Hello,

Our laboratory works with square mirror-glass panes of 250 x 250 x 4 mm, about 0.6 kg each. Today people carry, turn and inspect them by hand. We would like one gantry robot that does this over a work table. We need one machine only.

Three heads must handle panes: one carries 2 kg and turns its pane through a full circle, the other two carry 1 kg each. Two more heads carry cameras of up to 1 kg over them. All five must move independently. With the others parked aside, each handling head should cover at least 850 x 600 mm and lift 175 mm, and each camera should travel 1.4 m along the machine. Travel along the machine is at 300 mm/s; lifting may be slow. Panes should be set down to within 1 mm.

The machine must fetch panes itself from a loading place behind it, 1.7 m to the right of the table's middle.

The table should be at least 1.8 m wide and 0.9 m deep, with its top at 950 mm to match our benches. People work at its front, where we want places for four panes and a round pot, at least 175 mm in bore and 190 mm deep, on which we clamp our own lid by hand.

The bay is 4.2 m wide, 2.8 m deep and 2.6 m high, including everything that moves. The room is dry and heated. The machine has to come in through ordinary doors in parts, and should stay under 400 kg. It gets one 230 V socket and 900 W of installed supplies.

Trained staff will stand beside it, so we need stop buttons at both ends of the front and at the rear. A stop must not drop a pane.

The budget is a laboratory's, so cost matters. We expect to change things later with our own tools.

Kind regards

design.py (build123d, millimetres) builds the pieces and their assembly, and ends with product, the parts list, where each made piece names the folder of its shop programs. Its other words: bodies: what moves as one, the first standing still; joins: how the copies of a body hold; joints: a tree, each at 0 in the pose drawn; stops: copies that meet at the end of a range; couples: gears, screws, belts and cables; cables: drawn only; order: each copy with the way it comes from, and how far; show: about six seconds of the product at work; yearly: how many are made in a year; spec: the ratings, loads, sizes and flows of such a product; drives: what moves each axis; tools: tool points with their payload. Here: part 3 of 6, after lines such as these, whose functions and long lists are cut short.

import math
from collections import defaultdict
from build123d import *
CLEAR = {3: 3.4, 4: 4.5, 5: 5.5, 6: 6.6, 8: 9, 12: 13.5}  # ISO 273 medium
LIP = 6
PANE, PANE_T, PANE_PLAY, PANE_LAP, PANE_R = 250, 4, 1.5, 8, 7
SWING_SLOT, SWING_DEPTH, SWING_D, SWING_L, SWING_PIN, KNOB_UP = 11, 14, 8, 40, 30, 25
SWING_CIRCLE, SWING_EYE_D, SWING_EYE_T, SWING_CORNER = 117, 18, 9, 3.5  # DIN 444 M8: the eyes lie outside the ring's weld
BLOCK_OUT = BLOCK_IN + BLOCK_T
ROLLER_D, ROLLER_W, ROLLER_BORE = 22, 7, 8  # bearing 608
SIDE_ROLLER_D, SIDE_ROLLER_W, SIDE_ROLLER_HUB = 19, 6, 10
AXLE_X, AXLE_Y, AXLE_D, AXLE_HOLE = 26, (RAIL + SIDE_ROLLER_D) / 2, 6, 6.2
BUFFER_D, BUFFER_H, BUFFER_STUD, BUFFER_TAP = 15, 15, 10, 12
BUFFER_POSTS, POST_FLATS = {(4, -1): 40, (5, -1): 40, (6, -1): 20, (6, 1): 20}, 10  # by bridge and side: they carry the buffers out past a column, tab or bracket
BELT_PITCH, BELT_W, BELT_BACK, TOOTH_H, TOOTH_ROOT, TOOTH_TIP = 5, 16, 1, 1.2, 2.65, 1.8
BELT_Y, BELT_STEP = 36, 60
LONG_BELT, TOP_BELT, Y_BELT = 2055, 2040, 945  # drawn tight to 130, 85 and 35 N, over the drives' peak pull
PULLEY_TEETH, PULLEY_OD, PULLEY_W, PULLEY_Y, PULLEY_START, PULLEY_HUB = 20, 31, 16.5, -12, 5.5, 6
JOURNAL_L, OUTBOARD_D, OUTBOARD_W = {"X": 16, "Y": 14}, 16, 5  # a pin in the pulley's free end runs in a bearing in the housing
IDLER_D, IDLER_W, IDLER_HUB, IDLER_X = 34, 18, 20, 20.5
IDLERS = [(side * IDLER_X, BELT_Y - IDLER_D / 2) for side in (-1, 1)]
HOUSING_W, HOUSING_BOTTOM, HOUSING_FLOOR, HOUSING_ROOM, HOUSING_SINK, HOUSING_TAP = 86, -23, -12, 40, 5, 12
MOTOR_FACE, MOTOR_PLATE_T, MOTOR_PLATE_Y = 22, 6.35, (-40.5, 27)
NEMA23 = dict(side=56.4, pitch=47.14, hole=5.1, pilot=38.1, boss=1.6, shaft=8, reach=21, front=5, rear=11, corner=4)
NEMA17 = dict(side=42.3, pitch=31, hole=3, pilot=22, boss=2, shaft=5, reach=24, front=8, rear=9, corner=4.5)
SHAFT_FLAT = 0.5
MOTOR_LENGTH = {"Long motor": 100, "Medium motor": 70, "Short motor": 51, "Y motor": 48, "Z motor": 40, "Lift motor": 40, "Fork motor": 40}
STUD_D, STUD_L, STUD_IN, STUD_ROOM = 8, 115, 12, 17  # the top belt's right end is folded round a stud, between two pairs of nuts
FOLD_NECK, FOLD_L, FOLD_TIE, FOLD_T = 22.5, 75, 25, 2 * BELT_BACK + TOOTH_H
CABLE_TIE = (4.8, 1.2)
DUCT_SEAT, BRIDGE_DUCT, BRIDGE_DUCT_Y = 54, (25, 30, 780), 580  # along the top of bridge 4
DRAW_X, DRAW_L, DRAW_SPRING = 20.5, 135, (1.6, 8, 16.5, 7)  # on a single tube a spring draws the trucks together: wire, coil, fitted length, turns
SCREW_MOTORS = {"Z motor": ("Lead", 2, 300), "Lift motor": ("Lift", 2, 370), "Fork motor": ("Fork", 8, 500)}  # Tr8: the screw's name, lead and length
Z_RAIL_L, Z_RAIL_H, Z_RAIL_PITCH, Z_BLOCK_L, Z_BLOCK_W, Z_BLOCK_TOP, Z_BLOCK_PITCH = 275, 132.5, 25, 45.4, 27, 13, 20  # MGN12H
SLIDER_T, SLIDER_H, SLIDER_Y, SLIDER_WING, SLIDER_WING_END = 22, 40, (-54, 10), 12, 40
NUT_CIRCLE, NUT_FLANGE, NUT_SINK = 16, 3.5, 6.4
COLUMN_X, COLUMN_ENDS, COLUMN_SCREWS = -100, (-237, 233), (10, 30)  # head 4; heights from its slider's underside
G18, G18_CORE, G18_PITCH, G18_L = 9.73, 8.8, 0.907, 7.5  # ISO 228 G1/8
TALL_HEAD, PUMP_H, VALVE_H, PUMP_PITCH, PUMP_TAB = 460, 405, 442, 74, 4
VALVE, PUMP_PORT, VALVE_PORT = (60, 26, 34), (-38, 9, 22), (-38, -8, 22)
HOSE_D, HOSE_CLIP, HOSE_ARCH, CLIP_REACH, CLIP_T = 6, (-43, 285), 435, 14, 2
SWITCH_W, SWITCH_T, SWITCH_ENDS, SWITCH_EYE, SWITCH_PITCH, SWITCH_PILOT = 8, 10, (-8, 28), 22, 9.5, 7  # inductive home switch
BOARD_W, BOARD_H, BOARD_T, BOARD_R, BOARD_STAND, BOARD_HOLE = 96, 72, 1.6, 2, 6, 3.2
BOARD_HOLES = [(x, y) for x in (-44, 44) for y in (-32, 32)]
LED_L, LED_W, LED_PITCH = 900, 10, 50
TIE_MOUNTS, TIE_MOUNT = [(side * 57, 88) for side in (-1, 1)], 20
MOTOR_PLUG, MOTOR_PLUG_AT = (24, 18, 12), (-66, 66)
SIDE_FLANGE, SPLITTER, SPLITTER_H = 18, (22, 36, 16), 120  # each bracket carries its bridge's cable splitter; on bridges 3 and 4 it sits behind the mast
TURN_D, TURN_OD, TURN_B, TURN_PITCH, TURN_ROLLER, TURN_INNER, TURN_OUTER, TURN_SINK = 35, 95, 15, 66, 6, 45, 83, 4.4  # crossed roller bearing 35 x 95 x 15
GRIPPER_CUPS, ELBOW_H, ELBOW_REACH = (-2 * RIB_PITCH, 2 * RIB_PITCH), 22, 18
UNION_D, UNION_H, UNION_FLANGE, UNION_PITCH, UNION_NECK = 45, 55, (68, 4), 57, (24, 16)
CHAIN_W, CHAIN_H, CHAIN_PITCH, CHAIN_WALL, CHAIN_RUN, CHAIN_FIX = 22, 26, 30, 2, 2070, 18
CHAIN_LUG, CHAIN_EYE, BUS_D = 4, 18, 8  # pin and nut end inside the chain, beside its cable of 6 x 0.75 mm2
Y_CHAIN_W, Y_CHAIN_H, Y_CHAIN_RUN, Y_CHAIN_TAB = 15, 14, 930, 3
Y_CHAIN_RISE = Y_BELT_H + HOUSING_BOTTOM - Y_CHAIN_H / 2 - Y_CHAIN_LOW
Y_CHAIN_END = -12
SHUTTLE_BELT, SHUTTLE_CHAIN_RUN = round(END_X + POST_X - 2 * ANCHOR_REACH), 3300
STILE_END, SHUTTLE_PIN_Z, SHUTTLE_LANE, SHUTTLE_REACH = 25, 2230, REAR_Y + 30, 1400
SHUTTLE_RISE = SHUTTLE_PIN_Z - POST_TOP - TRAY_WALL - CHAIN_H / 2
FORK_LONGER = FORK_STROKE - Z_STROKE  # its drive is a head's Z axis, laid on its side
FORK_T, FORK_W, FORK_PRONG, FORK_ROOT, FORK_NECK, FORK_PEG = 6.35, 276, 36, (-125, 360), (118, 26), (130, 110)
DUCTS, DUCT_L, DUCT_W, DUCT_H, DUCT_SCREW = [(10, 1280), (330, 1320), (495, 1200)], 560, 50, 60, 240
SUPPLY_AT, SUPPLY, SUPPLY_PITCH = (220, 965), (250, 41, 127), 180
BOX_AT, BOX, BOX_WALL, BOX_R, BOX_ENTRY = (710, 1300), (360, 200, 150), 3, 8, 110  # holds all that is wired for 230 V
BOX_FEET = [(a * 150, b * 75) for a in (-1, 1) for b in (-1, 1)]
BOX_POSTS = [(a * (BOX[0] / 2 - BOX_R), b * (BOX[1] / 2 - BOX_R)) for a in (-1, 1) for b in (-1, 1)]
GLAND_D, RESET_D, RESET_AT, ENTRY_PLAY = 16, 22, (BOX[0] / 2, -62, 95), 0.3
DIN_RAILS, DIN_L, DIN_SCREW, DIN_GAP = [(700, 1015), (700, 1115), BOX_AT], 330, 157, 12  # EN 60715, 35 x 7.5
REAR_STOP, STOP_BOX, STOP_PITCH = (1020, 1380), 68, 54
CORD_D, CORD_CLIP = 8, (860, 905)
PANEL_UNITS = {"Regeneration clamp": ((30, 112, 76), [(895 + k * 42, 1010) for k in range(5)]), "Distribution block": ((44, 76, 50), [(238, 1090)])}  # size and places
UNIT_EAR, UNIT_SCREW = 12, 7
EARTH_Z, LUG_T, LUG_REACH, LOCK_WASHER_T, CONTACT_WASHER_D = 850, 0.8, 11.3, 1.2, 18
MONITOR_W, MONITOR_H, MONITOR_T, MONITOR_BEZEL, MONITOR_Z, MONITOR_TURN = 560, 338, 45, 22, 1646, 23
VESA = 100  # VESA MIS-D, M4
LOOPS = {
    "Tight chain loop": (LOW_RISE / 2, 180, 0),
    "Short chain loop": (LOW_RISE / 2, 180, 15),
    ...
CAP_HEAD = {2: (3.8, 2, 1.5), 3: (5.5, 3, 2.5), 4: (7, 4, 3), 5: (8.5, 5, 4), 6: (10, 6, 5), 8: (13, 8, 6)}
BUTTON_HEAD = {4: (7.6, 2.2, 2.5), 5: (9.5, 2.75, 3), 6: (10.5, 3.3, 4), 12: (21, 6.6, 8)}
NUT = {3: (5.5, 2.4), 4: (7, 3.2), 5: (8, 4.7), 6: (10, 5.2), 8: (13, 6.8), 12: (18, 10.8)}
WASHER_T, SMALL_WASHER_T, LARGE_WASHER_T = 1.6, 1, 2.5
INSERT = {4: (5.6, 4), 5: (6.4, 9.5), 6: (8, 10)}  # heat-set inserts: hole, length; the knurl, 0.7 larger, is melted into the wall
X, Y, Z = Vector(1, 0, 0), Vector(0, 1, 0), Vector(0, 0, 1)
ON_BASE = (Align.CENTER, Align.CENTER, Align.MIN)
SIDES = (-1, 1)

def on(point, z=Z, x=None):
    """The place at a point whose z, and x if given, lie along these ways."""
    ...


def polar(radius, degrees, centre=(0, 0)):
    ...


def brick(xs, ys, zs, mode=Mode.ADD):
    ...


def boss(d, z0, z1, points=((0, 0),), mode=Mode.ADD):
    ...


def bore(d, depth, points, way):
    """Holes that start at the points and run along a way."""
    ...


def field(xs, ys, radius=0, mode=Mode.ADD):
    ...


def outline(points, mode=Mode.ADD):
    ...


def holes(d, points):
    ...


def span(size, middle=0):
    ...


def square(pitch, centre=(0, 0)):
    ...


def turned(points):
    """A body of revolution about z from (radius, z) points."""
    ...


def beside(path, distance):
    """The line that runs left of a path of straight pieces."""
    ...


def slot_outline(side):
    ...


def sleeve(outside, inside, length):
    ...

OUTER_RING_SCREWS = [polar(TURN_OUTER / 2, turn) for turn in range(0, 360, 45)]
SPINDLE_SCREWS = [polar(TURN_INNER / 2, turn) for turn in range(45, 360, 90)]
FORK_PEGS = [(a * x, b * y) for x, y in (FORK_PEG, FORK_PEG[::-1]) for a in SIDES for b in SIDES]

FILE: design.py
def make_pane_fork():
    """About the middle of the pane, which lies between eight screw heads."""
    half, (x, y) = FORK_W / 2, FORK_ROOT
    with BuildPart() as fork:
        with BuildSketch() as plan:
            Rectangle(FORK_W, FORK_W)
            field(span(FORK_W - 2 * FORK_PRONG), (-half, half - FORK_PRONG), mode=Mode.SUBTRACT)
            outline([(-half, half), (FORK_NECK[0] - half, half), (FORK_NECK[1] - half, y + SLIDER_H / 2), (-half, y + SLIDER_H / 2)])
            fillet(plan.vertices(), 5)
            holes(CLEAR[5], [(x, y + h - SLIDER_H / 2) for h in COLUMN_SCREWS])
            holes(4, FORK_PEGS)
        extrude(amount=FORK_T)
    return fork.part


# ---------------------------------------------------------------- bought: fasteners and bearings


def hex_socket(key, top, depth):
    with BuildPart() as tool:
        with BuildSketch(Plane.XY.offset(top)):
            RegularPolygon(key / 2, 6, major_radius=False)
        extrude(amount=-depth)
    return tool.part

def make_cap_screw(d, length):
    head, high, key = CAP_HEAD[d]
    with BuildPart() as screw:
        boss(d, -length, 0)
        boss(head, 0, high)
        add(hex_socket(key, high, 0.55 * high), mode=Mode.SUBTRACT)
    return screw.part


def make_flange_screw(d, length):
    with BuildPart() as screw:
        add(make_cap_screw(d, length))
        boss(2 * d + 1, 0, WASHER_T)
    return screw.part


def make_button_screw(d, length):
    head, high, key = BUTTON_HEAD[d]
    with BuildPart() as screw:
        add(turned([(0, -length), (d / 2, -length), (d / 2, 0), (head / 2, 0), (0.47 * head, 0.35 * high), (0.25 * head, high), (0, high)]))
        add(hex_socket(key, high, 0.6 * high), mode=Mode.SUBTRACT)
    return screw.part


def make_tapping_screw(d, length):
    head, high = 0.95 * d, 0.83 * d
    with BuildPart() as screw:
        add(turned([(0, -length), (0.1 * d, -length), (d / 2, 0.8 * d - length), (d / 2, 0), (head, 0), (head, 0.58 * high), (0.68 * head, high), (0, high)]))
        brick(span(d), span(d / 5), (high / 2, high), Mode.SUBTRACT)
        brick(span(d / 5), span(d), (high / 2, high), Mode.SUBTRACT)
    return screw.part


def make_set_screw(d, length):
    with BuildPart() as screw:
        boss(d, -length, 0)
        add(hex_socket(d / 2, 0, d / 2), mode=Mode.SUBTRACT)
    return screw.part


def make_rod(d, length):
    with BuildPart() as rod:
        boss(d, -length, 0)
    return rod.part


def make_central_bolt():
    """Its head lies in the slot of one profile, its thread in the core of the next."""
    with BuildPart() as bolt:
        add(turned([(0, -30), (6, -30), (6, -LIP - 1), (4.9, -LIP - 1), (4.9, 0), (9.75, 0), (9.75, 3), (6.5, 6.5), (0, 6.5)]))
        add(hex_socket(6, 6.5, 4), mode=Mode.SUBTRACT)
    return bolt.part


def make_hammer_nut(d):
    with BuildPart() as nut:
        for length, height in ((19.5, -4), (14.5, -6), (9.8, 2.5)):
            with BuildSketch() as plan:
                Rectangle(9.8, length)
                fillet([v for v in plan.vertices() if v.X * v.Y > 0], 4.8)
            extrude(amount=height)
        boss(d, -6, 2.5, mode=Mode.SUBTRACT)
    return nut.part


def make_nut(d, collar=0, flange=0):
    flats, high = NUT[d]
    with BuildPart() as nut:
        with BuildSketch():
            RegularPolygon(flats / 2, 6, major_radius=False)
        extrude(amount=high)
        if collar:
            boss(0.88 * flats, high, high + collar)
        if flange:
            boss(flange, 0, 1.2)
        boss(d, 0, high + collar, mode=Mode.SUBTRACT)
    return nut.part


def make_washer(d):
    return sleeve(*{3: (7, 3.2, 0.5), 5: (10, 5.3, SMALL_WASHER_T), 6: (12, 6.4, WASHER_T), 8: (16, 8.4, WASHER_T), 12: (24, 13, LARGE_WASHER_T)}[d])


def make_draw_spring():
    wire, coil, length, turns = DRAW_SPRING
    with BuildPart() as spring:
        with BuildLine():
            path = Helix(length / turns, length, coil / 2)
        with BuildSketch(Plane(origin=path @ 0, z_dir=path % 0)):
            Circle(wire / 2)
        sweep(is_frenet=True)
        brick(span(2 * coil), span(2 * coil), (0, length), Mode.INTERSECT)
    return spring.part


def make_insert(d):
    across, long = INSERT[d]
    return turned([(d / 2, 0), (across / 2, 0), (across / 2, -long), (d / 2, -long)])


def make_board_spacer():
    return sleeve(6, 3.2, BOARD_STAND)


def make_bearing():
    with BuildPart() as bearing:
        add(sleeve(ROLLER_D, ROLLER_BORE, ROLLER_W))
    return bearing.part


def make_outboard_bearing(inside):
    return sleeve(OUTBOARD_D, inside, OUTBOARD_W)


TURN_TRACK = TURN_ROLLER / math.sqrt(2)


def make_turn_outer_ring():
    r, middle = TURN_PITCH / 2 + 0.25, TURN_B / 2
    with BuildPart() as ring:
        add(turned([(r, 0), (TURN_OD / 2, 0), (TURN_OD / 2, TURN_B), (r, TURN_B), (r, middle + TURN_TRACK), (r + TURN_TRACK, middle), (r, middle - TURN_TRACK)]))
        chamfer(ring.edges().filter_by(GeomType.CIRCLE).group_by(SortBy.RADIUS)[-1], 0.75)
        with Locations(*[(*at, TURN_B) for at in OUTER_RING_SCREWS]):
            CounterBoreHole(CLEAR[4] / 2, 4, TURN_SINK)
    return ring.part


def make_turn_inner_ring():
    r, middle = TURN_PITCH / 2, TURN_B / 2
    rollers = [(r - 0.25, middle - TURN_TRACK), (r, middle - TURN_TRACK), (r + TURN_TRACK, middle), (r, middle + TURN_TRACK), (r - 0.25, middle + TURN_TRACK)]
    with BuildPart() as ring:
        add(turned([(TURN_D / 2, 0), (r - 0.25, 0), *rollers, (r - 0.25, TURN_B), (TURN_D / 2, TURN_B)]))
        chamfer(ring.edges().filter_by(GeomType.CIRCLE).group_by(SortBy.RADIUS)[0], 0.75)
        boss(4, 0, TURN_B, [polar(TURN_INNER / 2, turn) for turn in range(0, 360, 45)], Mode.SUBTRACT)
    return ring.part


def hubbed_roller(d, wide, hub_d, hub, inside):
    with BuildPart() as roller:
        boss(d, *span(wide))
        boss(hub_d, *span(hub))
        boss(inside, *span(hub), mode=Mode.SUBTRACT)
    return roller.part


def make_side_roller():
    return hubbed_roller(SIDE_ROLLER_D, SIDE_ROLLER_W, 9.5, SIDE_ROLLER_HUB, 6)


def make_idler():
    return hubbed_roller(IDLER_D, IDLER_W, 9, IDLER_HUB, 5)


def make_buffer(d, high, stud):
    return turned([(0, -BUFFER_STUD), (stud / 2, -BUFFER_STUD), (stud / 2, 0), (d / 2, 0), (d / 2, high), (0, high)])


def make_buffer_post(length):
    with BuildPart() as post:
        with BuildSketch():
            RegularPolygon(POST_FLATS / 2, 6, major_radius=False)
        extrude(amount=length)
        boss(6, -BUFFER_STUD, 0)
        boss(6, length - BUFFER_TAP, length, mode=Mode.SUBTRACT)
    return post.part


def make_foot_base():
    return turned([(0, 0), (30, 0), (30, 5), (24, 11), (11, 19), (0, 19)])


def make_foot_stud():
    with BuildPart() as stud:
        with BuildSketch(Plane.XY.offset(19)):
            RegularPolygon(8.5, 6, major_radius=False)
        extrude(amount=9)
        boss(12, 28, 78)
    return stud.part


def make_swing_bolt():
    with BuildPart() as bolt:  # DIN 444
        Sphere(SWING_EYE_D / 2, rotation=(90, 0, 0))
        Box(2 * SWING_EYE_D, SWING_EYE_T, 2 * SWING_EYE_D, mode=Mode.INTERSECT)
        boss(SWING_D, 0, SWING_L)
        Cylinder(SWING_D / 2 + 0.05, SWING_SLOT, rotation=(90, 0, 0), mode=Mode.SUBTRACT)
    return bolt.part


def make_dowel(d, length):
    with BuildPart() as pin:
        boss(d, 0, length)
        chamfer(pin.edges().filter_by(GeomType.CIRCLE), d / 10)
    return pin.part


def make_knob_hub():
    return sleeve(15, SWING_D, 14)


def make_knob():
    with BuildPart() as knob:  # DIN 6335
        with BuildSketch(Plane.XY.offset(20)) as star:
            Circle(25)
            with PolarLocations(33, 4, 45):
                Circle(19, mode=Mode.SUBTRACT)
            fillet([v for v in star.vertices() if min(abs(v.X), abs(v.Y)) > 1 and math.hypot(v.X, v.Y) > 24], 4)
        extrude(amount=11)
        fillet(knob.edges().group_by(Axis.Z)[-1], 2.5)
        boss(20, 14, 20)
        boss(SWING_D + 0.5, 14, 26, mode=Mode.SUBTRACT)
    return knob.part


# ---------------------------------------------------------------- bought: drives


def motor_section(motor, z):
    """The body behind the flange; a NEMA 23 has room at its corners for the screws."""
    with BuildSketch(Plane.XY.offset(z)) as section:
        Rectangle(motor["side"], motor["side"])
        if motor is NEMA23:
            with Locations(*square(motor["pitch"] + 10)):
                RectangleRounded(20, 20, 4.8, mode=Mode.SUBTRACT)
        else:
            chamfer(section.vertices(), motor["corner"])
    return section.sketch


def make_motor_caps(motor, length):
    with BuildPart() as caps:
        with BuildSketch() as flange:
            Rectangle(motor["side"], motor["side"])
            chamfer(flange.vertices(), motor["corner"])
        extrude(amount=-motor["front"])
        extrude(motor_section(motor, -length), amount=motor["rear"])
        boss(motor["pilot"], 1 - length, motor["boss"])
        boss(motor["shaft"] + 0.1, 4 - length, motor["boss"], mode=Mode.SUBTRACT)
        boss(motor["hole"], -5, 0, square(motor["pitch"]), Mode.SUBTRACT)
    return caps.part


def make_motor_stator(motor, length):
    with BuildPart() as stator:
        extrude(motor_section(motor, motor["rear"] - length), amount=length - motor["rear"] - motor["front"])
        boss(motor["pilot"], -length, 0, mode=Mode.SUBTRACT)
    return stator.part


def make_motor_shaft(motor, length):
    with BuildPart() as shaft:
        boss(motor["shaft"], 4 - length, motor["reach"])
        brick((motor["shaft"] / 2 - SHAFT_FLAT, motor["shaft"]), span(motor["shaft"]), (6, motor["reach"]), Mode.SUBTRACT)
    return shaft.part


def make_lead_screw(motor):
    with BuildPart() as screw:  # Tr8
        boss(NEMA17["shaft"], 4 - MOTOR_LENGTH[motor], 3)
        boss(8, 3, SCREW_MOTORS[motor][2])
        chamfer(screw.edges().sort_by(Axis.Z)[-1], 0.8)
    return screw.part


def make_lead_nut():
    with BuildPart() as nut:
        boss(22, 0, NUT_FLANGE)
        boss(10.2, NUT_FLANGE - 15, 0)
        boss(8, -15, 15, mode=Mode.SUBTRACT)
        boss(3, 0, NUT_FLANGE, [polar(NUT_CIRCLE / 2, turn) for turn in range(0, 360, 90)], Mode.SUBTRACT)
    return nut.part


def make_pulley(inside):
    """Measured from the motor's face."""
    low, high = span(PULLEY_W, MOTOR_FACE)
    with BuildPart() as pulley:
        with BuildSketch(Plane.XY.offset(low)):
            Circle(PULLEY_OD / 2)
            with PolarLocations(PULLEY_OD / 2, PULLEY_TEETH):
                outline([(0, -1.7), (0, 1.7), (-1.95, 0.9), (-1.95, -0.9)], Mode.SUBTRACT)
        extrude(amount=PULLEY_W)
        boss(36, PULLEY_START + PULLEY_HUB, low)
        boss(36, high, high + 1.5)
        boss(20, PULLEY_START, low)
        boss(inside, 0, high + 1.5, mode=Mode.SUBTRACT)
        bore(4, 10, [(0, 0, PULLEY_START + PULLEY_HUB / 2)], X)
    return pulley.part


TOOTH = [(TOOTH_ROOT / 2, 0), (TOOTH_TIP / 2, TOOTH_H), (-TOOTH_TIP / 2, TOOTH_H), (-TOOTH_ROOT / 2, 0)]


def make_belt(length):
    """The straight run: its back lies on y = 0."""
    teeth = [(length / 2 - BELT_PITCH * (k + 0.5) + x, BELT_BACK + y) for k in range(length // BELT_PITCH) for x, y in TOOTH]
    with BuildPart() as belt:
        with BuildSketch():
            outline([(-length / 2, BELT_BACK), (-length / 2, 0), (length / 2, 0), (length / 2, BELT_BACK), *teeth])
        extrude(amount=BELT_W)
    return belt.part


def make_top_belt():
    """About its stud. The folded end lies tooth in tooth on the run, and is drawn without teeth"""
    inner, outer = STUD_D / 2, STUD_D / 2 + TOOTH_H + BELT_BACK
    with BuildPart() as belt:
        add(Pos(FOLD_NECK + TOP_BELT / 2, -FOLD_T / 2, 0) * make_belt(TOP_BELT))
        with BuildSketch():
            Circle(outer)
            outline([polar(outer, -82), (FOLD_NECK, -FOLD_T / 2), (FOLD_NECK, FOLD_T / 2), polar(outer, 82)])
            field((FOLD_NECK, FOLD_L), span(FOLD_T))
            Circle(inner, mode=Mode.SUBTRACT)
            outline([polar(inner, -75), (inner / math.cos(math.radians(75)), 0), polar(inner, 75)], Mode.SUBTRACT)
        extrude(amount=BELT_W)
    return belt.part


def make_belt_tie():
    wide, thick = CABLE_TIE
    with BuildPart() as tie:
        with BuildSketch(Plane.YZ):
            RectangleRounded(FOLD_T + 2 * thick, BELT_W + 2 * thick, thick)
            field(span(7), (BELT_W / 2, BELT_W / 2 + 6), 1)
            Rectangle(FOLD_T, BELT_W, mode=Mode.SUBTRACT)
        extrude(amount=wide / 2, both=True)
    return tie.part


def make_belt_loop():
    """The bight of a belt that travels with a drive, round both idlers and the pulley."""
    pulley, idler = (0, PULLEY_Y), IDLERS[1]
    reach = Vector(idler) - Vector(pulley)
    leave = math.degrees(math.atan2(reach.Y, reach.X) - math.acos((PULLEY_OD / 2 + BELT_BACK + IDLER_D / 2) / reach.length))
    faces = [(IDLER_D / 2, PULLEY_OD / 2 + BELT_BACK), (IDLER_D / 2 + BELT_BACK, PULLEY_OD / 2)]
    with BuildPart() as loop:
        with BuildSketch():
            with BuildLine():
                for a, b in faces:
                    CenterArc(idler, a, 90, 90 + leave)
                    Line(polar(a, 180 + leave, idler), polar(b, leave, pulley))
                    CenterArc(pulley, b, -90, 90 + leave)
                Line(*[polar(a, 90, idler) for a, _ in faces])
                Line(*[polar(b, -90, pulley) for _, b in faces])
            make_face()
            field((0, HOUSING_W), (BELT_Y - 0.02, BLOCK_OUT), mode=Mode.SUBTRACT)
            field((0, IDLER_X - 5), (BELT_Y - 0.3, BELT_Y - 0.02))  # closed along the straight run, which is drawn through the drive
        extrude(amount=BELT_W / 2, both=True)
        mirror(about=Plane.YZ)
        with BuildSketch():
            with Locations(*[Location(polar(PULLEY_OD / 2, turn, pulley), turn + 90) for turn in range(162, 379, 360 // PULLEY_TEETH)]):
                outline([*TOOTH, (-TOOTH_ROOT / 2, -0.2), (TOOTH_ROOT / 2, -0.2)])
        extrude(amount=BELT_W / 2, both=True)
    return loop.part


def make_z_rail(length):
    with BuildPart() as rail:
        brick(span(length), span(12), (0, 8))
        for side in SIDES:
            brick(span(length), (side * 5, side * 6), (4.5, 6.5), Mode.SUBTRACT)
        row = [((k + 0.5) * Z_RAIL_PITCH - length / 2, 0) for k in range(length // Z_RAIL_PITCH)]
        boss(3.5, 0, 8, row, Mode.SUBTRACT)
        boss(6, 3.5, 8, row, Mode.SUBTRACT)
    return rail.part


def make_z_rail_block():
    with BuildPart() as block:
        brick(span(Z_BLOCK_L), span(Z_BLOCK_W), (3, Z_BLOCK_TOP))
        brick(span(Z_BLOCK_L), span(12.1), (0, 8.05), Mode.SUBTRACT)
        for side in SIDES:
            brick(span(Z_BLOCK_L), (side * 5.05, side * 7), (4.55, 6.45))
        boss(3, Z_BLOCK_TOP - 3.5, Z_BLOCK_TOP, square(Z_BLOCK_PITCH), Mode.SUBTRACT)
    return block.part


# ---------------------------------------------------------------- bought: drag chains
# Each chain is one length, cut for its whole travel. It is drawn as the run that lies in its tray over the whole travel, and the loop that travels on it


def stations(start, end):
    count = max(round(math.dist(start, end) / CHAIN_PITCH), 1)
    return [(start[0] + (end[0] - start[0]) * k / count, start[1] + (end[1] - start[1]) * k / count) for k in range(1, count + 1)]


def loop_path(radius, sweep, tail):
    """The pins of a loop, from where it leaves the tray to its moving end at the origin."""
    count = round(math.radians(sweep) * radius / CHAIN_PITCH)
    path = [polar(radius, sweep * k / count - 90) for k in range(count + 1)]
    if tail:
        path += stations(path[-1], polar(tail, sweep, path[-1]))
    return [(x - path[-1][0], z - path[-1][1]) for x, z in path]


def shuttle_loop_path():
    path = [(x + SHUTTLE_REACH, z) for x, z in loop_path(SHUTTLE_RISE / 2, 180, 0)]
    sag = SHUTTLE_RISE - CHAIN_H - 4
    return path + [(x, -sag * math.sin(math.pi * x / SHUTTLE_REACH)) for x, _ in stations(path[-1], (0, 0))]


def chain(pins, wide, high, nose=0, floor=None, lug=1):
    """Hollow links along the pins, split on the inside of the bend so that cables can be pushed in."""
    path = pins + [tuple(Vector(pins[-1]) + (Vector(pins[-1]) - Vector(pins[-2])).normalized() * nose)[:2]] if nose else pins
    inner, outer = beside(path, high / 2), beside(path, -high / 2)
    with BuildPart() as links:
        with BuildSketch(Plane.XZ):
            edge = inner[:2]
            for before, corner, after, pin in zip(inner[1:], inner[2:], inner[3:], path[2:]):
                edge += [corner + (before - corner).normalized() * 2, corner + (Vector(pin) - corner) * 0.55, corner + (after - corner).normalized() * 2]
            outline([*edge, inner[-1], *outer[::-1]])
            if floor is not None:
                with Locations(*pins[2:-1]):
                    RegularPolygon(high / 9, 6, mode=Mode.SUBTRACT)
        extrude(amount=wide / 2, both=True)
        for top, width in ((high / 2 - CHAIN_WALL, wide - 2 * CHAIN_WALL), (high / 2 + 1, BUS_D)):
            with BuildSketch(Plane.XZ):
                outline([*beside(path, top), *beside(path, CHAIN_WALL - high / 2)[::-1]])
            extrude(amount=width / 2, both=True, mode=Mode.SUBTRACT)
        if nose:  # the wall on the mast's side takes the pin; the other lets its nut and spanner through
            seat = (0, lug * (wide / 2 - CHAIN_LUG), 0)
            with Locations(on(seat, Y * lug)):
                Cylinder(CHAIN_EYE / 2, CHAIN_LUG, align=ON_BASE)
            bore(CLEAR[6], CHAIN_LUG, [seat], Y * lug)
            bore(CHAIN_EYE, wide, [seat], Y * -lug)
        if floor is None:
            brick((0, 1.5 * CHAIN_PITCH), span(wide - 2 * CHAIN_WALL), (0, high), Mode.SUBTRACT)
            boss(CLEAR[3], -high / 2, 0, [(CHAIN_FIX, 0)], Mode.SUBTRACT)
        else:
            split(bisect_by=Plane.XY.offset(floor))
    return links.part


def make_chain_run(length):
    return chain([(0, 0), *stations((0, 0), (length, 0))], CHAIN_W, CHAIN_H)


def make_chain_loop(path, lug=1):
    return chain(path, CHAIN_W, CHAIN_H, nose=12, floor=path[0][1] + CHAIN_H / 2, lug=lug)


def make_y_chain_run():
    return chain([(0, 0), *stations((0, 0), (Y_CHAIN_RUN, 0))], Y_CHAIN_W, Y_CHAIN_H)


def make_y_chain_loop():
    eye = -AXLE_X - Y_CHAIN_END
    with BuildPart() as loop:
        add(chain(loop_path(Y_CHAIN_RISE / 2, 180, 10), Y_CHAIN_W, Y_CHAIN_H, floor=Y_CHAIN_H / 2 - Y_CHAIN_RISE))
        brick((eye - 8, 2), span(Y_CHAIN_W), (Y_CHAIN_H / 2 - Y_CHAIN_TAB, Y_CHAIN_H / 2))
        boss(CLEAR[6], 0, Y_CHAIN_H, [(eye, 0)], Mode.SUBTRACT)
    return loop.part


# ---------------------------------------------------------------- electrics and tools


def make_node_board():
    with BuildPart() as board:
        with BuildSketch():
            RectangleRounded(BOARD_W, BOARD_H, BOARD_R)
            holes(BOARD_HOLE, BOARD_HOLES)
        extrude(amount=BOARD_T)
    return board.part


def make_home_switch():
    with BuildPart() as case:
        with BuildSketch():
            field(SWITCH_ENDS, span(SWITCH_W))
            holes(2.35, [(x, 0) for x in span(SWITCH_PITCH)])
        extrude(amount=SWITCH_T)
        bore(6, 0.2, [(SWITCH_EYE, SWITCH_W / 2, SWITCH_T / 2)], -Y)  # sensing face
    return case.part


def make_cup_fitting():
    with BuildPart() as fitting:
        with BuildSketch():
            RegularPolygon(7, 6, major_radius=False)
        extrude(amount=-5)
        boss(G18, 0, G18_L)
        boss(8, -12, -5)
        boss(4, -12, G18_L, mode=Mode.SUBTRACT)
    return fitting.part


CUP_H = 36


def make_suction_cup():
    return turned([(4, -5), (7, -5), (7, -12), (18, -19), (10, -26), (20, -CUP_H), (18.5, -CUP_H), (8, -26), (15.5, -19), (4, -12)])


def make_stem_fitting(inside):
    with BuildPart() as fitting:
        with BuildSketch():
            RegularPolygon(6.5, 6, major_radius=False)
        extrude(amount=-9)
        boss(G18, 0, G18_L)
        boss(11, -16, -9)
        boss(inside, -16, G18_L, mode=Mode.SUBTRACT)
    return fitting.part


CAMERA_H = 60


def make_camera():
    return turned([(0, G18_L), (G18 / 2, G18_L), (G18 / 2, 0), (16, 0), (16, -44), (0, -44)])


def make_camera_lens():
    return turned([(0, -44), (17, -44), (17, -52), (13, -CAMERA_H), (10, -CAMERA_H), (8, -55), (0, -55)])


def make_vacuum_pump():
    with BuildPart() as pump:
        with BuildSketch():
            RectangleRounded(PUMP_PITCH + 10, 24, 4)
            holes(CLEAR[3], [(x, 0) for x in span(PUMP_PITCH)])
        extrude(amount=PUMP_TAB)
        brick((-30, -6), span(30), (0, 32))
        with Locations(on((-6, 0, 16), X)):
            Cylinder(13.5, 36, align=ON_BASE)
        with Locations(on((-30, 9, 22), -X)):
            Cylinder(2, 8, align=ON_BASE)
    return pump.part


def make_vacuum_valve():
    long, wide, high = VALVE
    with BuildPart() as valve:
        with BuildSketch():
            RectangleRounded(PUMP_PITCH + 10, 20, 4)
            holes(CLEAR[3], [(x, 0) for x in span(PUMP_PITCH)])
        extrude(amount=PUMP_TAB)
        brick((-long / 2, long / 6), span(wide), (0, high))
        brick(span(long), span(20), (0, 26))  # coil
        boss(14, high, high + 8)
        with Locations(on(VALVE_PORT, X)):
            Cylinder(4.5, 8, align=ON_BASE)
    return valve.part


def make_rotary_union():
    with BuildPart() as union:  # its neck turns with the hoses; it is one piece here
        boss(UNION_D, 0, UNION_H)
        chamfer(union.edges().sort_by(Axis.Z)[-1], 2)
        boss(UNION_FLANGE[0], 0, UNION_FLANGE[1])
        boss(UNION_NECK[0], -UNION_NECK[1], 0)
        boss(12, UNION_H, UNION_H + 8)
        boss(CLEAR[4], 0, UNION_FLANGE[1], [(x, 0) for x in span(UNION_PITCH)], Mode.SUBTRACT)
    return union.part


def make_hose_elbow():
    with BuildPart() as elbow:
        with BuildSketch():
            RegularPolygon(6.5, 6, major_radius=False)
        extrude(amount=7)
        boss(G18, -G18_L, ELBOW_H + 6)
        with Locations(on((0, 0, ELBOW_H), X)):
            Cylinder(4.5, ELBOW_REACH, align=ON_BASE)
        boss(5, -G18_L, ELBOW_H + 3, mode=Mode.SUBTRACT)
        bore(4, ELBOW_REACH, [(0, 0, ELBOW_H)], X)
    return elbow.part


def make_led_strip():
    with BuildPart() as strip:
        brick(span(LED_L), span(LED_W), (0, 1.5))
        with Locations((0, 0, 1.5)):
            with GridLocations(LED_PITCH, 0, LED_L // LED_PITCH, 1):
                Box(5, 5, 1.5, align=ON_BASE)
    return strip.part


def make_tie_mount():
    with BuildPart() as mount:
        Box(TIE_MOUNT, TIE_MOUNT, 2, align=ON_BASE)
        Box(9, 9, 5, align=ON_BASE)
        brick(span(9), span(5), (2, 3.5), Mode.SUBTRACT)
    return mount.part


def make_motor_plug():
    with BuildPart() as plug:
        Box(*MOTOR_PLUG, align=ON_BASE)
        boss(4, MOTOR_PLUG[2] - 3, MOTOR_PLUG[2], square(10), Mode.SUBTRACT)
    return plug.part


def make_splitter_contacts():
    wide, high, deep = SPLITTER
    with BuildPart() as contacts:  # the six poles are drawn as one
        with BuildSketch(Plane.XY.offset(deep / 2)):
            Rectangle(wide - 4, high)
            holes(2 * CLEAR[5], [(0, 0)])
        extrude(amount=1, both=True)
    return contacts.part


def make_cable_splitter():
    with BuildPart() as splitter:
        with BuildSketch():
            RectangleRounded(*SPLITTER[:2], 1)
            holes(CLEAR[5], [(0, 0)])
        extrude(amount=SPLITTER[2])
        add(make_splitter_contacts(), mode=Mode.SUBTRACT)
    return splitter.part


def make_cable_tag():
    with BuildPart() as tag:
        with BuildSketch():
            field((0, 32), span(1))
            Circle(3.2)
            Circle(2.25, mode=Mode.SUBTRACT)
        extrude(amount=6, both=True)
    return tag.part


def slotted_duct(wide, high, long):
    with BuildPart() as duct:
        brick(span(wide), span(long), (0, high))
        brick(span(wide - 4), span(long), (2, high), Mode.SUBTRACT)
        with Locations((0, 0, 12)):
            with GridLocations(0, 20, 1, long // 20 - 1):
                Box(wide, 9, high, align=ON_BASE, mode=Mode.SUBTRACT)
    return duct.part


def make_wiring_duct():
    with BuildPart() as duct:
        add(slotted_duct(DUCT_W, DUCT_H, DUCT_L))
        boss(CLEAR[4], 0, 2, [(0, k * DUCT_SCREW / 4) for k in range(-4, 5)], Mode.SUBTRACT)
    return duct.part


def make_bridge_duct():
    wide, high, long = BRIDGE_DUCT
    with BuildPart() as duct:
        add(slotted_duct(wide, high, long))
        brick(span(wide), span(long), (high - 2, high))  # its lid, drawn in one with it
    return duct.part


def make_panel_unit(name):
    """A finned case on two ears, with its terminals in a step at its lower end."""
    wide, high, deep = PANEL_UNITS[name][0]
    with BuildPart() as unit:
        Box(wide, high, deep, align=ON_BASE)
        with BuildSketch():
            RectangleRounded(wide, high + 2 * UNIT_EAR, 3)
            holes(CLEAR[4], [(0, y) for y in span(high + 2 * UNIT_SCREW)])
        extrude(amount=2)
        brick(span(wide), (-high / 2, UNIT_EAR - high / 2), (deep / 2, deep), Mode.SUBTRACT)
        with Locations((0, 0, deep)):
            with GridLocations(6, 0, wide // 6 - 1, 1):
                Box(3, high, 16, mode=Mode.SUBTRACT)
    return unit.part


def make_din_rail():
    path = [(-17.5, 6.5), (-13.5, 6.5), (-13.5, 0), (13.5, 0), (13.5, 6.5), (17.5, 6.5)]
    with BuildPart() as rail:
        with BuildSketch(Plane.YZ):
            outline([*path, *beside(path, 1)[::-1]])
        extrude(amount=DIN_L / 2, both=True)
        boss(CLEAR[4], 0, 1, [(side * DIN_SCREW, 0) for side in SIDES], Mode.SUBTRACT)
    return rail.part


# Units on the mounting rails: wide, high, deep, terminals in a row
MODULES = {"Main breaker": (36, 82, 72, 3), "Logic supply": (40, 120, 110), "Safety relay": (45, 100, 114, 4), "Contactor": (45, 78, 92, 4), "Computer": (90, 100, 60), "Earth terminal": (20, 60, 45), "Fused terminals": (252, 72, 56, 14)}
# What each rail carries, from the front
ROWS = [{"fuses": "Fused terminals"}, {"computer": "Computer"},
        {"relay": "Safety relay", "K2": "Contactor", "K1": "Contactor", "logic": "Logic supply", "breaker": "Main breaker", "earth": "Earth terminal"}]
# The cables that leave the mains box, each by a gland in line with its terminal: unit, terminal, upper or lower row
ENTRIES = {"cord": ("breaker", 1, -1), "monitor": ("breaker", 2, 1), "motors": ("K2", 2, -1), "logic": ("logic", 1, -1), "bond": ("earth", 1, -1), "front stops": ("relay", 2, -1), "rear stop": ("relay", 0, 1)}


def terminal(k, up, wide, high, deep, ways=2):
    """The floor of a unit's terminal in its upper or lower row."""
    return wide * ((k + 0.5) / ways - 0.5), up * 0.375 * high, 0.7 * deep - 4


def unit_seat(unit):
    """The unit's piece, and where it stands: y, z, and how far from the panel."""
    (middle, z), row = next(pair for pair in zip(DIN_RAILS, ROWS) if unit in pair[1])
    widths = [MODULES[piece][0] for piece in row.values()][:list(row).index(unit) + 1]
    return row[unit], Vector(middle - DIN_SCREW + len(widths) * DIN_GAP + sum(widths) - widths[-1] / 2, z, BOX_WALL if (middle, z) == BOX_AT else 0)


def unit_terminal(unit, k, up):
    piece, seat = unit_seat(unit)
    return seat + terminal(k, up, *MODULES[piece])


# In the box's own axes, whose x runs toward the machine's front
GLANDS = {up: [(BOX_AT[0] - unit_terminal(*entry).X, up * BOX[1] / 2, BOX_ENTRY) for entry in ENTRIES.values() if entry[2] == up] for up in SIDES}


def make_mains_box():
    long, high, deep = BOX
    with BuildPart() as box:
        with BuildSketch():
            RectangleRounded(long, high, BOX_R)
        extrude(amount=deep)
        with BuildSketch(Plane.XY.offset(BOX_WALL)):
            Rectangle(long - 2 * BOX_WALL, high - 2 * BOX_WALL)
            with Locations(*BOX_POSTS):
                Rectangle(1.5 * BOX_R, 1.5 * BOX_R, mode=Mode.SUBTRACT)
        extrude(amount=deep, mode=Mode.SUBTRACT)
        boss(4, deep - 12, deep, BOX_POSTS, Mode.SUBTRACT)
        boss(CLEAR[4], 0, BOX_WALL, BOX_FEET + [(side * DIN_SCREW, 0) for side in SIDES], Mode.SUBTRACT)
        for up, points in GLANDS.items():
            bore(GLAND_D + ENTRY_PLAY, BOX_WALL, points, Y * -up)
        bore(RESET_D + ENTRY_PLAY, BOX_WALL, [RESET_AT], -X)
    return box.part


def make_box_lid():
    with BuildPart() as lid:
        with BuildSketch():
            RectangleRounded(*BOX[:2], BOX_R)
            holes(CLEAR[4], BOX_POSTS)
        extrude(amount=BOX_WALL)
    return lid.part


def make_box_gland():
    with BuildPart() as gland:  # its seal closes on the cable; it is drawn closed on the thickest
        with BuildSketch():
            RegularPolygon(9.5, 6, major_radius=False)
        extrude(amount=18)
        boss(GLAND_D, -8, 23)
        boss(CORD_D, -8, 23, mode=Mode.SUBTRACT)
    return gland.part


def make_back_nut(d):
    with BuildPart() as nut:
        with BuildSketch():
            RegularPolygon(d / 2 + 3, 6, major_radius=False)
            Circle(d / 2, mode=Mode.SUBTRACT)
        extrude(amount=5)
    return nut.part


def make_reset_button():
    return turned([(0, -25), (RESET_D / 2, -25), (RESET_D / 2, 0), (14.5, 0), (14.5, 8), (11, 8), (11, 10), (0, 10)])


def make_module(wide, high, deep, ways=2):
    side = [(17, 6.5), (17.5, 3), (high / 2, 3), (high / 2, 0.7 * deep), (high / 4, 0.7 * deep), (high / 4, deep)]
    with BuildPart() as unit:
        with BuildSketch(Plane.YZ):
            outline(slot_outline([(17.5, 7.5), (17.5, 6.5), *side]))
        extrude(amount=wide / 2, both=True)
        with Locations(*[terminal(k, up, wide, high, deep, ways) for k in range(ways) for up in SIDES]):
            Box(8, 8, deep, align=ON_BASE, mode=Mode.SUBTRACT)
    return unit.part


def make_motor_supply():
    long, high, deep = SUPPLY
    with BuildPart() as supply:
        Box(long, high, deep, align=ON_BASE)
        brick((long / 2 - 18, long / 2), (0, high / 2), (4, deep - 4), Mode.SUBTRACT)
        for k in range(8):
            brick(span(4, k * 10 - 100), (high / 2 - 2, high / 2), (25, deep - 25), Mode.SUBTRACT)
        boss(4, 0, 5, [(x, 0) for x in span(SUPPLY_PITCH)], Mode.SUBTRACT)
    return supply.part


def make_stop_box():
    with BuildPart() as box:
        with BuildSketch():
            RectangleRounded(STOP_BOX, STOP_BOX, 6)
        extrude(amount=53)
        boss(4, 0, 6, [(0, y) for y in span(STOP_PITCH)], Mode.SUBTRACT)
    return box.part


def make_stop_button():
    return turned([(0, 53), (14.5, 53), (14.5, 73), (20, 76), (20, 86), (14, 92), (0, 92)])


def make_earth_lug():
    with BuildPart() as lug:
        with BuildSketch():
            Circle(4.75)
            field((0, 7.1), span(3.4))
            holes(5.3, [(0, 0)])
        extrude(amount=LUG_T)
        with BuildSketch(Plane.YZ.offset(LUG_REACH)):
            with Locations((0, 2.1)):
                Circle(2)
                Circle(2 - LUG_T, mode=Mode.SUBTRACT)
        extrude(amount=-4.8)
    return lug.part


def make_contact_washer():
    return sleeve(CONTACT_WASHER_D, 5.3, WASHER_T)  # without its teeth


def make_lock_washer():
    return sleeve(9.2, 5.1, LOCK_WASHER_T)


def make_clip(d):
    with BuildPart() as clip:
        with BuildSketch(Plane.XZ):
            field((-6, CLIP_REACH), (0, CLIP_T))
            with Locations((CLIP_REACH, d / 2 + CLIP_T)):
                Circle(d / 2 + CLIP_T)
                Circle(d / 2, mode=Mode.SUBTRACT)
        extrude(amount=6, both=True)
        boss(CLEAR[4], 0, CLIP_T, mode=Mode.SUBTRACT)
    return clip.part


def make_mains_plug():
    with BuildPart() as plug:  # CEE 7/7
        add(turned([(0, 0), (6, 0), (8, 20), (18.5, 30), (18.5, 55), (0, 55)]))
        boss(4.8, 55, 74, [(x, 0) for x in span(19)])
    return plug.part


SCREEN = (MONITOR_W - 2 * MONITOR_BEZEL, MONITOR_H - 2 * MONITOR_BEZEL)


def make_monitor():
    with BuildPart() as monitor:
        with BuildSketch():
            RectangleRounded(130, 160, 10)
        with BuildSketch(Plane.XY.offset(MONITOR_T - 18)):
            RectangleRounded(MONITOR_W - 120, MONITOR_H - 60, 10)
        loft()
        with BuildSketch(Plane.XY.offset(MONITOR_T)):
            RectangleRounded(MONITOR_W, MONITOR_H, 5)
        extrude(amount=-18)
        brick(*[span(size) for size in SCREEN], (MONITOR_T - 3, MONITOR_T), Mode.SUBTRACT)
        boss(4, 0, 10, square(VESA), Mode.SUBTRACT)
    return monitor.part


def make_monitor_screen():
    with BuildPart() as screen:
        brick(*[span(size - 2 * PANE_PLAY) for size in SCREEN], (MONITOR_T - 3, MONITOR_T - 1))
    return screen.part


# ---------------------------------------------------------------- parts list


def made(folder, material, finish, **more):
    return {"folder": folder, "material": material, "finish": finish, **more}


def bought(name, material, finish, grams, threads=(), **more):
    return {"bought": name, "material": material, "finish": finish, "grams": grams, **({"threads": list(threads)} if threads else {}), **more}


def thread(d, pitch, z0, z1, at=(0, 0), male=False):
    return {"male": male, "d": d, "pitch": pitch, "from": [*at, z0], "to": [*at, z1]}


def family(material, finish, *names):
    return {name: made(name.lower().replace(" ", "_"), material, finish) for name in names}

BLUE, GREEN, RED, BLACK, ORANGE = "#1c4fb8 plastic", "#2f7d25 plastic", "#8f1420 plastic", "black plastic", "#e0601e plastic"
PIECES = {
    # The profiles come anodised; their cut ends stay bare
    **family("aluminium 6063-T6", "anodised aluminium", "Front post", "Rear post", "End post", "End tie", "Side beam", "Table side beam", "Cross beam", "Front beam", "Table arm", "Upright", "Stub", "Knee brace",
             "Shuttle rail", "Shuttle stile", "Wide stile", "Shuttle mast", "Light bar", "Tool column", "Loose profile"),
    **family("aluminium 6063-T6", "aluminium", "Cable tray", "Rear tray", "Y tray", "Low mast", "High mast", "Tie mast", "Tie bar", "Shuttle strap", "Tool stem", "Deck bar"),
    **family("aluminium 6061-T6", "aluminium", "Rail seat block", "Roller spacer", "Middle spacer", "Short spacer", "Panel spacer", "Idler spacer", "X motor plate", "Y motor plate", "Belt clamp",
             "Motor spacer", "Spindle", "Ribbed gripper", "Stay rod", "Column foot", "Column gusset", "Fork beam", "Pane fork"),
    **family("aluminium 6061-T6", "black anodised aluminium", "Deck post", "Drum"),
    **family("stainless steel 304", "stainless steel", "X rail", "Y tube"),
    **family("mild steel S235", "zinc steel", "Rail seat", "Nut bar", "Angle", "Table angle", "Belt bracket", "Left tray bracket", "Right tray bracket", "Clamp cover",
             "Arm strap", "Left corner bracket", "Right corner bracket", "Cleat", "Stop plate", "Home flag", "Long bracket", "Gusset bracket", "Stay bracket"),
    **family("mild steel S235", "black paint", "Monitor bracket", "Black tray"),
    **family("mild steel S235", "#55524f paint", "Can collar", "Can bottom"),
    **family("PC", "clear", "Roller plate", "Float plate", "Shuttle roller plate", "Plain outer plate", "High drive plate", "Middle drive plate", "Low drive plate",
             "Lower inner plate", "Lower front plate", "Wide inner plate", "Wide board plate", "Upper inner plate", "Upper front plate", "Shuttle plate", "Head plate", "Tall head plate", "Light yoke", "Side panel",
             "Wide side plate", "Crown", "Lower deck", "Upper deck", "Drum disc"),
    **family("HDPE", "white plastic", "Table top", "Ring pad"),
    **family("PETG", BLUE, "Vee seat", "Vee cap", "Duct cap", "Vee jaw", "Front ledge jaw", "Rear ledge jaw"),
    **family("PETG", RED, "Z foot", "Truck sole", "Pinion", "Crown knee", "Lift stop"),
    **family("PETG", GREEN, "Z slider", "Rod slider", "Column slider", "Sole truck"),
    "Helical wheel": made("helical_wheel", "acetal (POM)", "#b01c28 plastic"),
    "Red switch tab": made("switch_tab", "PETG", RED),
    "Blue switch tab": made("switch_tab", "PETG", BLUE),
    "Fork slider": made("fork_slider", "PETG", "grey plastic"),
    "Fork foot": made("z_foot", "PETG", "grey plastic"),
    "Fork bracket": made("z_bracket", "ASA", "grey plastic"),
    "Belt anchor": made("belt_anchor", "stainless steel 303", "stainless steel"),
    "Cranked stem": made("cranked_stem", "aluminium 6061-T4", "aluminium"),
    "Clamping ring": made("clamping_ring", "mild steel S235", "#8c8a86 paint"),
    "Can": made("can", "mild steel S235", "#8c8a86 paint", inside="black paint"),
    "Blue housing": made("drive_housing", "ASA", BLUE),  # what carries a warm motor is of ASA
    "Green housing": made("drive_housing", "ASA", GREEN),
    "Shuttle housing": made("shuttle_housing", "ASA", BLUE),
    "Z bracket": made("z_bracket", "ASA", RED),
    "Upper truck": made("truck", "PETG", GREEN),
    "Lower truck": made("truck", "PETG", RED),
    "Node board": made("node_board", "FR4", "green"),
    "Pane": bought("mirror glass pane 250 x 250 x 4", "glass", "chrome", 625, prop=True),
    "Central bolt": bought("central bolt M12 x 30 for profile slot 10, hexagon socket", "steel", "zinc steel", 35, [thread(12, 1.75, -LIP - 1, -30, male=True)]),
    "Tray bolt": bought("button head socket screw M12 x 25", "steel", "zinc steel", 30, [thread(12, 1.75, 0, -25, male=True)]),
    "Rail bolt": bought("button head socket screw M12 x 70", "steel", "zinc steel", 70, [thread(12, 1.75, -34, -70, male=True)]),
    "Hammer nut M5": bought("hammer nut for profile 45, slot 10, M5, steel", "steel", "zinc steel", 8, [thread(5, 0.8, 2.5, -6)]),
    "Hammer nut M8": bought("hammer nut for profile 45, slot 10, M8, steel", "steel", "zinc steel", 7, [thread(8, 1.25, 2.5, -6)]),
    "Earthing nut M5": bought("earthing hammer nut for profile 45, slot 10, M5, with teeth that cut the anodising", "steel", "zinc steel", 8, [thread(5, 0.8, 2.5, -6)]),
    **{f"Flange screw M8x{long}": bought(f"socket cap screw with flange M8 x {long}, fully threaded, zinc plated", "steel", "zinc steel", grams, [thread(8, 1.25, 0, -long, male=True)])
       for long, grams in ((110, 44), (120, 47), (150, 56))},
    "Setting nut M8": bought("flange nut DIN 6923 M8, plain flange, zinc plated", "steel", "zinc steel", 7, [thread(8, 1.25, 0, NUT[8][1])]),
    "Flange nut M8": bought("flange lock nut M8, plain flange, zinc plated", "steel", "zinc steel", 8, [thread(8, 1.25, 0, 8)]),
    **{f"Lock nut M{d}": {"bought": f"ISO10511 M{d}"} for d in (3, 4, 5, 6)},
    "Nut M5": {"bought": "ISO4032 M5"},
    "Nut M6": {"bought": "ISO4032 M6"},
    "Nut M8": {"bought": "ISO4032 M8"},
    "Nut M12": {"bought": "ISO4032 M12"},
    **{f"Washer M{d}": {"bought": f"ISO7089 M{d}"} for d in (3, 5, 6, 8, 12)},
    **{f"Insert M{d}": bought(f"knurled brass heat-set insert M{d} x {INSERT[d][1]}, for a hole of {INSERT[d][0]}", "brass", "brass", grams, [thread(d, pitch, 0, -INSERT[d][1])])
       for d, pitch, grams in ((4, 0.7, 0.4), (5, 0.8, 1), (6, 1, 1.9))},
    "Draw spring": bought("compression spring, wire 1.6, outside 9.6, free length 21.5, 5.5 active coils, ends ground, 23.7 N/mm", "spring steel", "zinc steel", 3),
    "Swing pin": {"bought": f"ISO2338 {SWING_D}x{SWING_PIN}"},
    "Roller": {"bought": "BEARING 608"},  # the outer rings of rollers and idlers turn; each is one piece here
    "Screw bearing": {"bought": "BEARING 608"},
    "X outboard bearing": {"bought": "BEARING 688"},
    "Y outboard bearing": {"bought": "BEARING 625"},
    "X journal": {"bought": f"ISO2338 {NEMA23['shaft']}x{JOURNAL_L['X']}"},  # both in class h8
    "Y journal": {"bought": f"ISO2338 {NEMA17['shaft']}x{JOURNAL_L['Y']}"},
    "Side roller": bought("sealed ball bearing 6 x 19 x 6, inner ring 10 wide", "bearing steel", "ground steel", 9),
    "Turn outer ring": bought("bolted crossed roller bearing 35 x 95 x 15, static 22.3 kN", "bearing steel", "ground steel", 371),
    "Turn inner ring": bought("bolted crossed roller bearing 35 x 95 x 15, static 22.3 kN", "bearing steel", "ground steel", 249, [thread(4, 0.7, 0, TURN_B, at) for at in SPINDLE_SCREWS]),
    **{f"Buffer post {long}": bought(f"male-female hexagon standoff M6 x {long} + 10, 10 across flats, brass", "brass", "nickel", round(0.72 * long),
                                     [thread(6, 1, 0, -BUFFER_STUD, male=True), thread(6, 1, long, long - BUFFER_TAP)]) for long in BUFFER_POSTS.values()},
    "Idler": bought("smooth idler pulley 34 x 18 on two sealed ball bearings, bore 5", "aluminium", "aluminium", 45),
    "Board spacer": bought("nylon spacer sleeve M3 x 6", "PA6", "white plastic", 0.15),
    "Buffer": bought("rubber stop buffer 15 x 15 with stud M4", "rubber", "black rubber", 5, [thread(4, 0.7, 0, -BUFFER_STUD, male=True)]),
    "Carriage buffer": bought("rubber buffer 20 x 20 between two steel discs, one stud M6, 76 N/mm", "rubber", "black rubber", 18, [thread(6, 1, 0, -BUFFER_STUD, male=True)]),  # its disc spans a profile's slot
    "Foot base": bought("levelling foot M12 x 50, base 60, 500 kg", "PA6", BLACK, 16),
    "Foot stud": bought("levelling foot M12 x 50, base 60, 500 kg", "steel", "zinc steel", 70, [thread(12, 1.75, 28, 78, male=True)]),
    "Swing bolt": bought(f"eye bolt DIN 444 M8 x {SWING_L}, threaded up to the eye", "stainless steel", "stainless steel", 22, [thread(8, 1.25, 14, SWING_L, male=True)]),
    "Knob": bought("cross knob DIN 6335, 50, steel hub M8", "PA6", BLACK, 22),
    "Knob hub": bought("cross knob DIN 6335, 50, steel hub M8", "stainless steel", "stainless steel", 14, [thread(8, 1.25, 0, 14)]),
    "Home switch": bought("inductive proximity switch 36 x 10 x 8, side sensing, range 2.5 mm, 24 V, NPN open collector, three leads", "PBT", BLACK, 6),
    "Cup fitting": bought("bellows suction cup 40 mm, 1.5 folds, silicone, G1/8 male, 42 N", "brass", "nickel", 12.3, [thread(G18, G18_PITCH, 0, G18_L, male=True)]),
    "Suction cup": bought("bellows suction cup 40 mm, 1.5 folds, silicone, G1/8 male, 42 N", "silicone", "translucent white", 6.6),
    "Hose fitting": bought("push-in fitting G1/8 for hose 6", "brass", "nickel", 12, [thread(G18, G18_PITCH, 0, G18_L, male=True)]),
    "Cable gland": bought("cable gland G1/8 for cable 4 to 6", "brass", "nickel", 9, [thread(G18, G18_PITCH, 0, G18_L, male=True)]),
    "Hose elbow": bought("push-in swivel elbow G1/8 for hose 4", "brass", "nickel", 12, [thread(G18, G18_PITCH, 0, -G18_L, male=True)]),
    "Vacuum pump": bought("diaphragm vacuum pump 24 V 5 W, 0.6 bar", "PA6", BLACK, 70),
    "Vacuum valve": bought("vacuum valve block 24 V 2 W with filter, check valve, vent valve and vacuum switch", "PA6", "dark grey plastic", 85),
    "Rotary union": bought("flanged low-torque rotary union for vacuum, 45 x 55, inlet for hose 6, two outlets for hose 4", "aluminium", "black paint", 240),
    "Camera": bought("barrel smart camera 32 x 60, 24 V 2 W, RS-485, stud G1/8", "aluminium", "black paint", 60, [thread(G18, G18_PITCH, 0, G18_L, male=True)]),
    "Camera lens": bought("barrel smart camera 32 x 60, 24 V 2 W, RS-485, stud G1/8", "aluminium", "aluminium", 25),
    "Red LED strip": bought("self-adhesive LED strip 24 V 4 W, red, 900 long", "silicone", "#ff4060 plastic", 25),
    "Green LED strip": bought("self-adhesive LED strip 24 V 4 W, green, 900 long", "silicone", "#30ff90 plastic", 25),
    "Tie mount": bought("self-adhesive cable tie mount 20 x 20", "PA6", "white plastic", 1),
    "Motor plug": bought("self-adhesive terminal block 24 x 18 x 12, two ways, 10 A", "PA6", "white plastic", 5),
    "Cable splitter": bought("three-way cable splitter, six poles, 24 V 8 A", "PA6", "light grey plastic", 12),
    "Splitter contacts": bought("three-way cable splitter, six poles, 24 V 8 A", "brass", "brass", 8),
    "Cable tag": bought("cable marker tag 36 x 12", "PVC", "yellow plastic", 0.5),
    "Wiring duct": bought("slotted wiring duct 50 x 60, 560 long", "PVC", "grey plastic", 220),
    "Bridge duct": bought("self-adhesive slotted wiring duct 25 x 30 with lid, 780 long", "PVC", "grey plastic", 170),
    "Belt tie": bought("cable tie 4.8 x 200", "PA6", "white plastic", 0.5),
    "Regeneration clamp": bought("regeneration clamp for a 24 V stepper supply, 27 V, 50 W peak", "aluminium", "black paint", 180),
    "Distribution block": bought("two-pole distribution block 24 V 40 A, eight ways, finger-safe", "PA6", ORANGE, 110),
    "Mounting rail": bought("top-hat rail EN 60715 35 x 7.5, 330 long", "steel", "zinc steel", 115),
    "Motor supply": bought("enclosed power supply 230 V to 24 V 750 W, 31 A, with terminal cover", "aluminium", "aluminium", 1640, [thread(4, 0.7, 0, 5, (x, 0)) for x in span(SUPPLY_PITCH)]),
    "Main breaker": bought("two-pole isolating circuit breaker 230 V 10 A with 30 mA residual current trip, clips on a 35 mm rail", "PA6", "light grey plastic", 220),
    "Logic supply": bought("power supply 230 V to 24 V 120 W, clips on a 35 mm rail", "aluminium", "grey paint", 600),
    "Safety relay": bought("two-channel safety relay 24 V with reset and feedback inputs, clips on a 35 mm rail", "PA6", "dark grey plastic", 300),
    "Contactor": bought("contactor 40 A with mirror contact, coil 24 V with suppressor, clips on a 35 mm rail", "PA6", "dark grey plastic", 480),
    "Computer": bought("fanless computer 24 V 15 W with terminated RS-485 and HDMI, clips on a 35 mm rail", "aluminium", "black paint", 450),
    "Fused terminals": bought("terminal block group with fuses 6.3 A and 2 A, clips on a 35 mm rail", "PA6", "#e0701e plastic", 420),
    "Earth terminal": bought("earth terminal block, four ways, clips on a 35 mm rail and earths it", "PA6", "#9acd32 plastic", 40),
    "Mains box": bought("insulating enclosure 360 x 200 x 150, IP65, drilled to order", "ABS", "light grey plastic", 850, [thread(4, 0.7, BOX[2], BOX[2] - 12, at) for at in BOX_POSTS]),
    "Box lid": bought("clear lid 360 x 200 with gasket, for the enclosure", "PC", "clear", 260),
    "Box gland": bought("cable gland M16 x 1.5 with strain relief, for cable 4.5 to 10", "PA6", "light grey plastic", 7, [thread(GLAND_D, 1.5, 0, -8, male=True)]),
    "Gland nut": bought("back nut M16 x 1.5", "PA6", "light grey plastic", 1.5, [thread(GLAND_D, 1.5, 0, 5)]),
    "Reset button": bought("compact push button 22 mm, momentary, 1 NO, 24 V", "PA6", BLUE, 15, [thread(RESET_D, 1, 0, -25, male=True)]),
    "Button nut": bought("back nut M22 x 1", "PA6", BLACK, 2, [thread(RESET_D, 1, 0, 5)]),
    "Stop box": bought("emergency stop button in a box with tapped back, 40 mm head, 2 NC", "ABS", "yellow plastic", 125, [thread(4, 0.7, 0, 6, (0, y)) for y in span(STOP_PITCH)]),
    "Emergency stop button": bought("emergency stop button in a box with tapped back, 40 mm head, 2 NC", "PA6", "red plastic", 14),
    "Earth lug": bought("crimp ring terminal M5, 1.5-2.5 mm2", "copper, tinned", "tin", 0.8),
    "Contact washer": bought("toothed contact washer M5, 5.3 x 18 x 1.6, hardened, cuts through anodising", "spring steel", "zinc steel", 3),
    "Lock washer": bought("spring lock washer M5, DIN 127 B, 5.1 x 9.2 x 1.2", "zinc steel", "zinc steel", 0.4),
    "Cord clip": bought("nylon P-clip for cable 8", "PA6", BLACK, 1),
    "Hose clip": bought("nylon P-clip for cable 6", "PA6", BLACK, 1),
    "Mains plug": bought("mains plug CEE 7/7, 230 V 16 A, moulded on its cord", "PVC", BLACK, 50),
    "Monitor": bought("monitor 24 inch, 230 V 25 W, VESA 100", "ABS", BLACK, 2200, [thread(4, 0.7, 0, 10, at) for at in square(VESA)]),
    "Monitor screen": bought("monitor 24 inch, 230 V 25 W, VESA 100", "glass", "#2e3032 paint", 1200),
}

MOTOR_TORQUE = {"Long motor": 2.5, "Medium motor": 1.6, "Short motor": 0.9, "Y motor": 0.55, **dict.fromkeys(SCREW_MOTORS, 0.42)}
MOTOR_FRAME = {name: NEMA17 if name in ("Y motor", *SCREW_MOTORS) else NEMA23 for name in MOTOR_TORQUE}
for motor_name, nema in MOTOR_FRAME.items():
    sold = f"hybrid stepper motor NEMA {23 if nema is NEMA23 else 17} with plug, {nema['side']:.0f} x {MOTOR_LENGTH[motor_name]}, D shaft {nema['shaft']}, {MOTOR_TORQUE[motor_name]} N m"
    if motor_name in SCREW_MOTORS:
        screw_name, screw_lead, screw_length = SCREW_MOTORS[motor_name]
        sold = f"lead screw stepper motor 17 x 40, Tr8 x {screw_lead}, {screw_length} long, {MOTOR_TORQUE[motor_name]} N m"
        PIECES[f"{screw_name} screw"] = bought(sold, "stainless steel 304", "ground steel", screw_length // 3, [thread(8, 2, 3, screw_length - 10, male=True)])
        PIECES[f"{screw_name} nut"] = bought(sold, "brass", "brass", 14, [thread(8, 2, NUT_FLANGE - 15, NUT_FLANGE), *[thread(3, 0.5, 0, NUT_FLANGE, (0, y)) for y in span(NUT_CIRCLE)]])
    else:
        PIECES[f"{motor_name} shaft"] = bought(sold, "stainless steel 303", "ground steel", 10)
    tapped = [thread(3, 0.5, 0, -5, at) for at in square(nema["pitch"]) if nema is NEMA17]
    PIECES[f"{motor_name} caps"] = bought(sold, "die-cast aluminium", "aluminium", 106 if nema is NEMA23 else 54, tapped)
    PIECES[f"{motor_name} stator"] = bought(sold, "laminated steel", "black paint", round((MOTOR_LENGTH[motor_name] - 16) * (15.5 if nema is NEMA23 else 9.7)))
for rail_name, rail_length in (("Z rail", Z_RAIL_L), ("Fork rail", Z_RAIL_L + FORK_LONGER)):
    sold = f"profile rail and carriage miniature 12, long, {rail_length} long, 3.72 kN"
    PIECES[rail_name] = bought(sold, "bearing steel", "ground steel", round(0.655 * rail_length))
    PIECES[f"{rail_name} block"] = bought(sold, "bearing steel", "ground steel", 54, [thread(3, 0.5, Z_BLOCK_TOP, Z_BLOCK_TOP - 3.5, at) for at in square(Z_BLOCK_PITCH)])
for pulley_name, nema in (("X pulley", NEMA23), ("Y pulley", NEMA17)):
    hub_middle = PULLEY_START + PULLEY_HUB / 2
    PIECES[pulley_name] = bought(f"timing pulley T5, {PULLEY_TEETH} teeth, 16 mm belt, bore {nema['shaft']}", "aluminium", "aluminium", 42,
                                 [{"male": False, "d": 4, "pitch": 0.7, "from": [nema["shaft"] / 2, 0, hub_middle], "to": [10, 0, hub_middle]}])
for belt_name, belt_length in (("Long belt", LONG_BELT), ("Top belt", TOP_BELT + FOLD_NECK + FOLD_L), ("Shuttle belt", SHUTTLE_BELT), ("Y belt", Y_BELT), ("Belt loop", 130)):
    PIECES[belt_name] = bought("timing belt T5, 16 wide, open, polyurethane with steel cords", "TPU", "white plastic", round(0.036 * belt_length))
for chain_name, chain_grams in (("Chain run", 400), ("Shuttle chain run", 640), ("Shuttle chain loop", 350), *[(name, 70) for name in LOOPS]):
    PIECES[chain_name] = bought("drag chain 22 x 26 with split crossbars", "PA6", BLACK, chain_grams)
for chain_name, chain_grams in (("Y chain run", 70), ("Y chain loop", 15)):
    PIECES[chain_name] = bought("drag chain 15 x 14 with split crossbars", "PA6", BLACK, chain_grams)

SCREW_STANDARDS = {"Cap screw": "ISO4762 M", "Button screw": "ISO7380 M", "Set screw": "ISO4026 M", "Tapping screw": "TAPPING ", "Threaded rod": "ROD M"}


# ---------------------------------------------------------------- where each copy stands, and how it gets there

PLACES, BODIES, KITS = defaultdict(list), defaultdict(list), defaultdict(int)
JOINS, JOINTS, STOPS, COUPLES, DRIVES, TOOLS, CABLES = [], [], [], [], [], [], []
HERE = Location()


def listed(vector):
    return [round(value, 3) + 0.0 for value in vector]
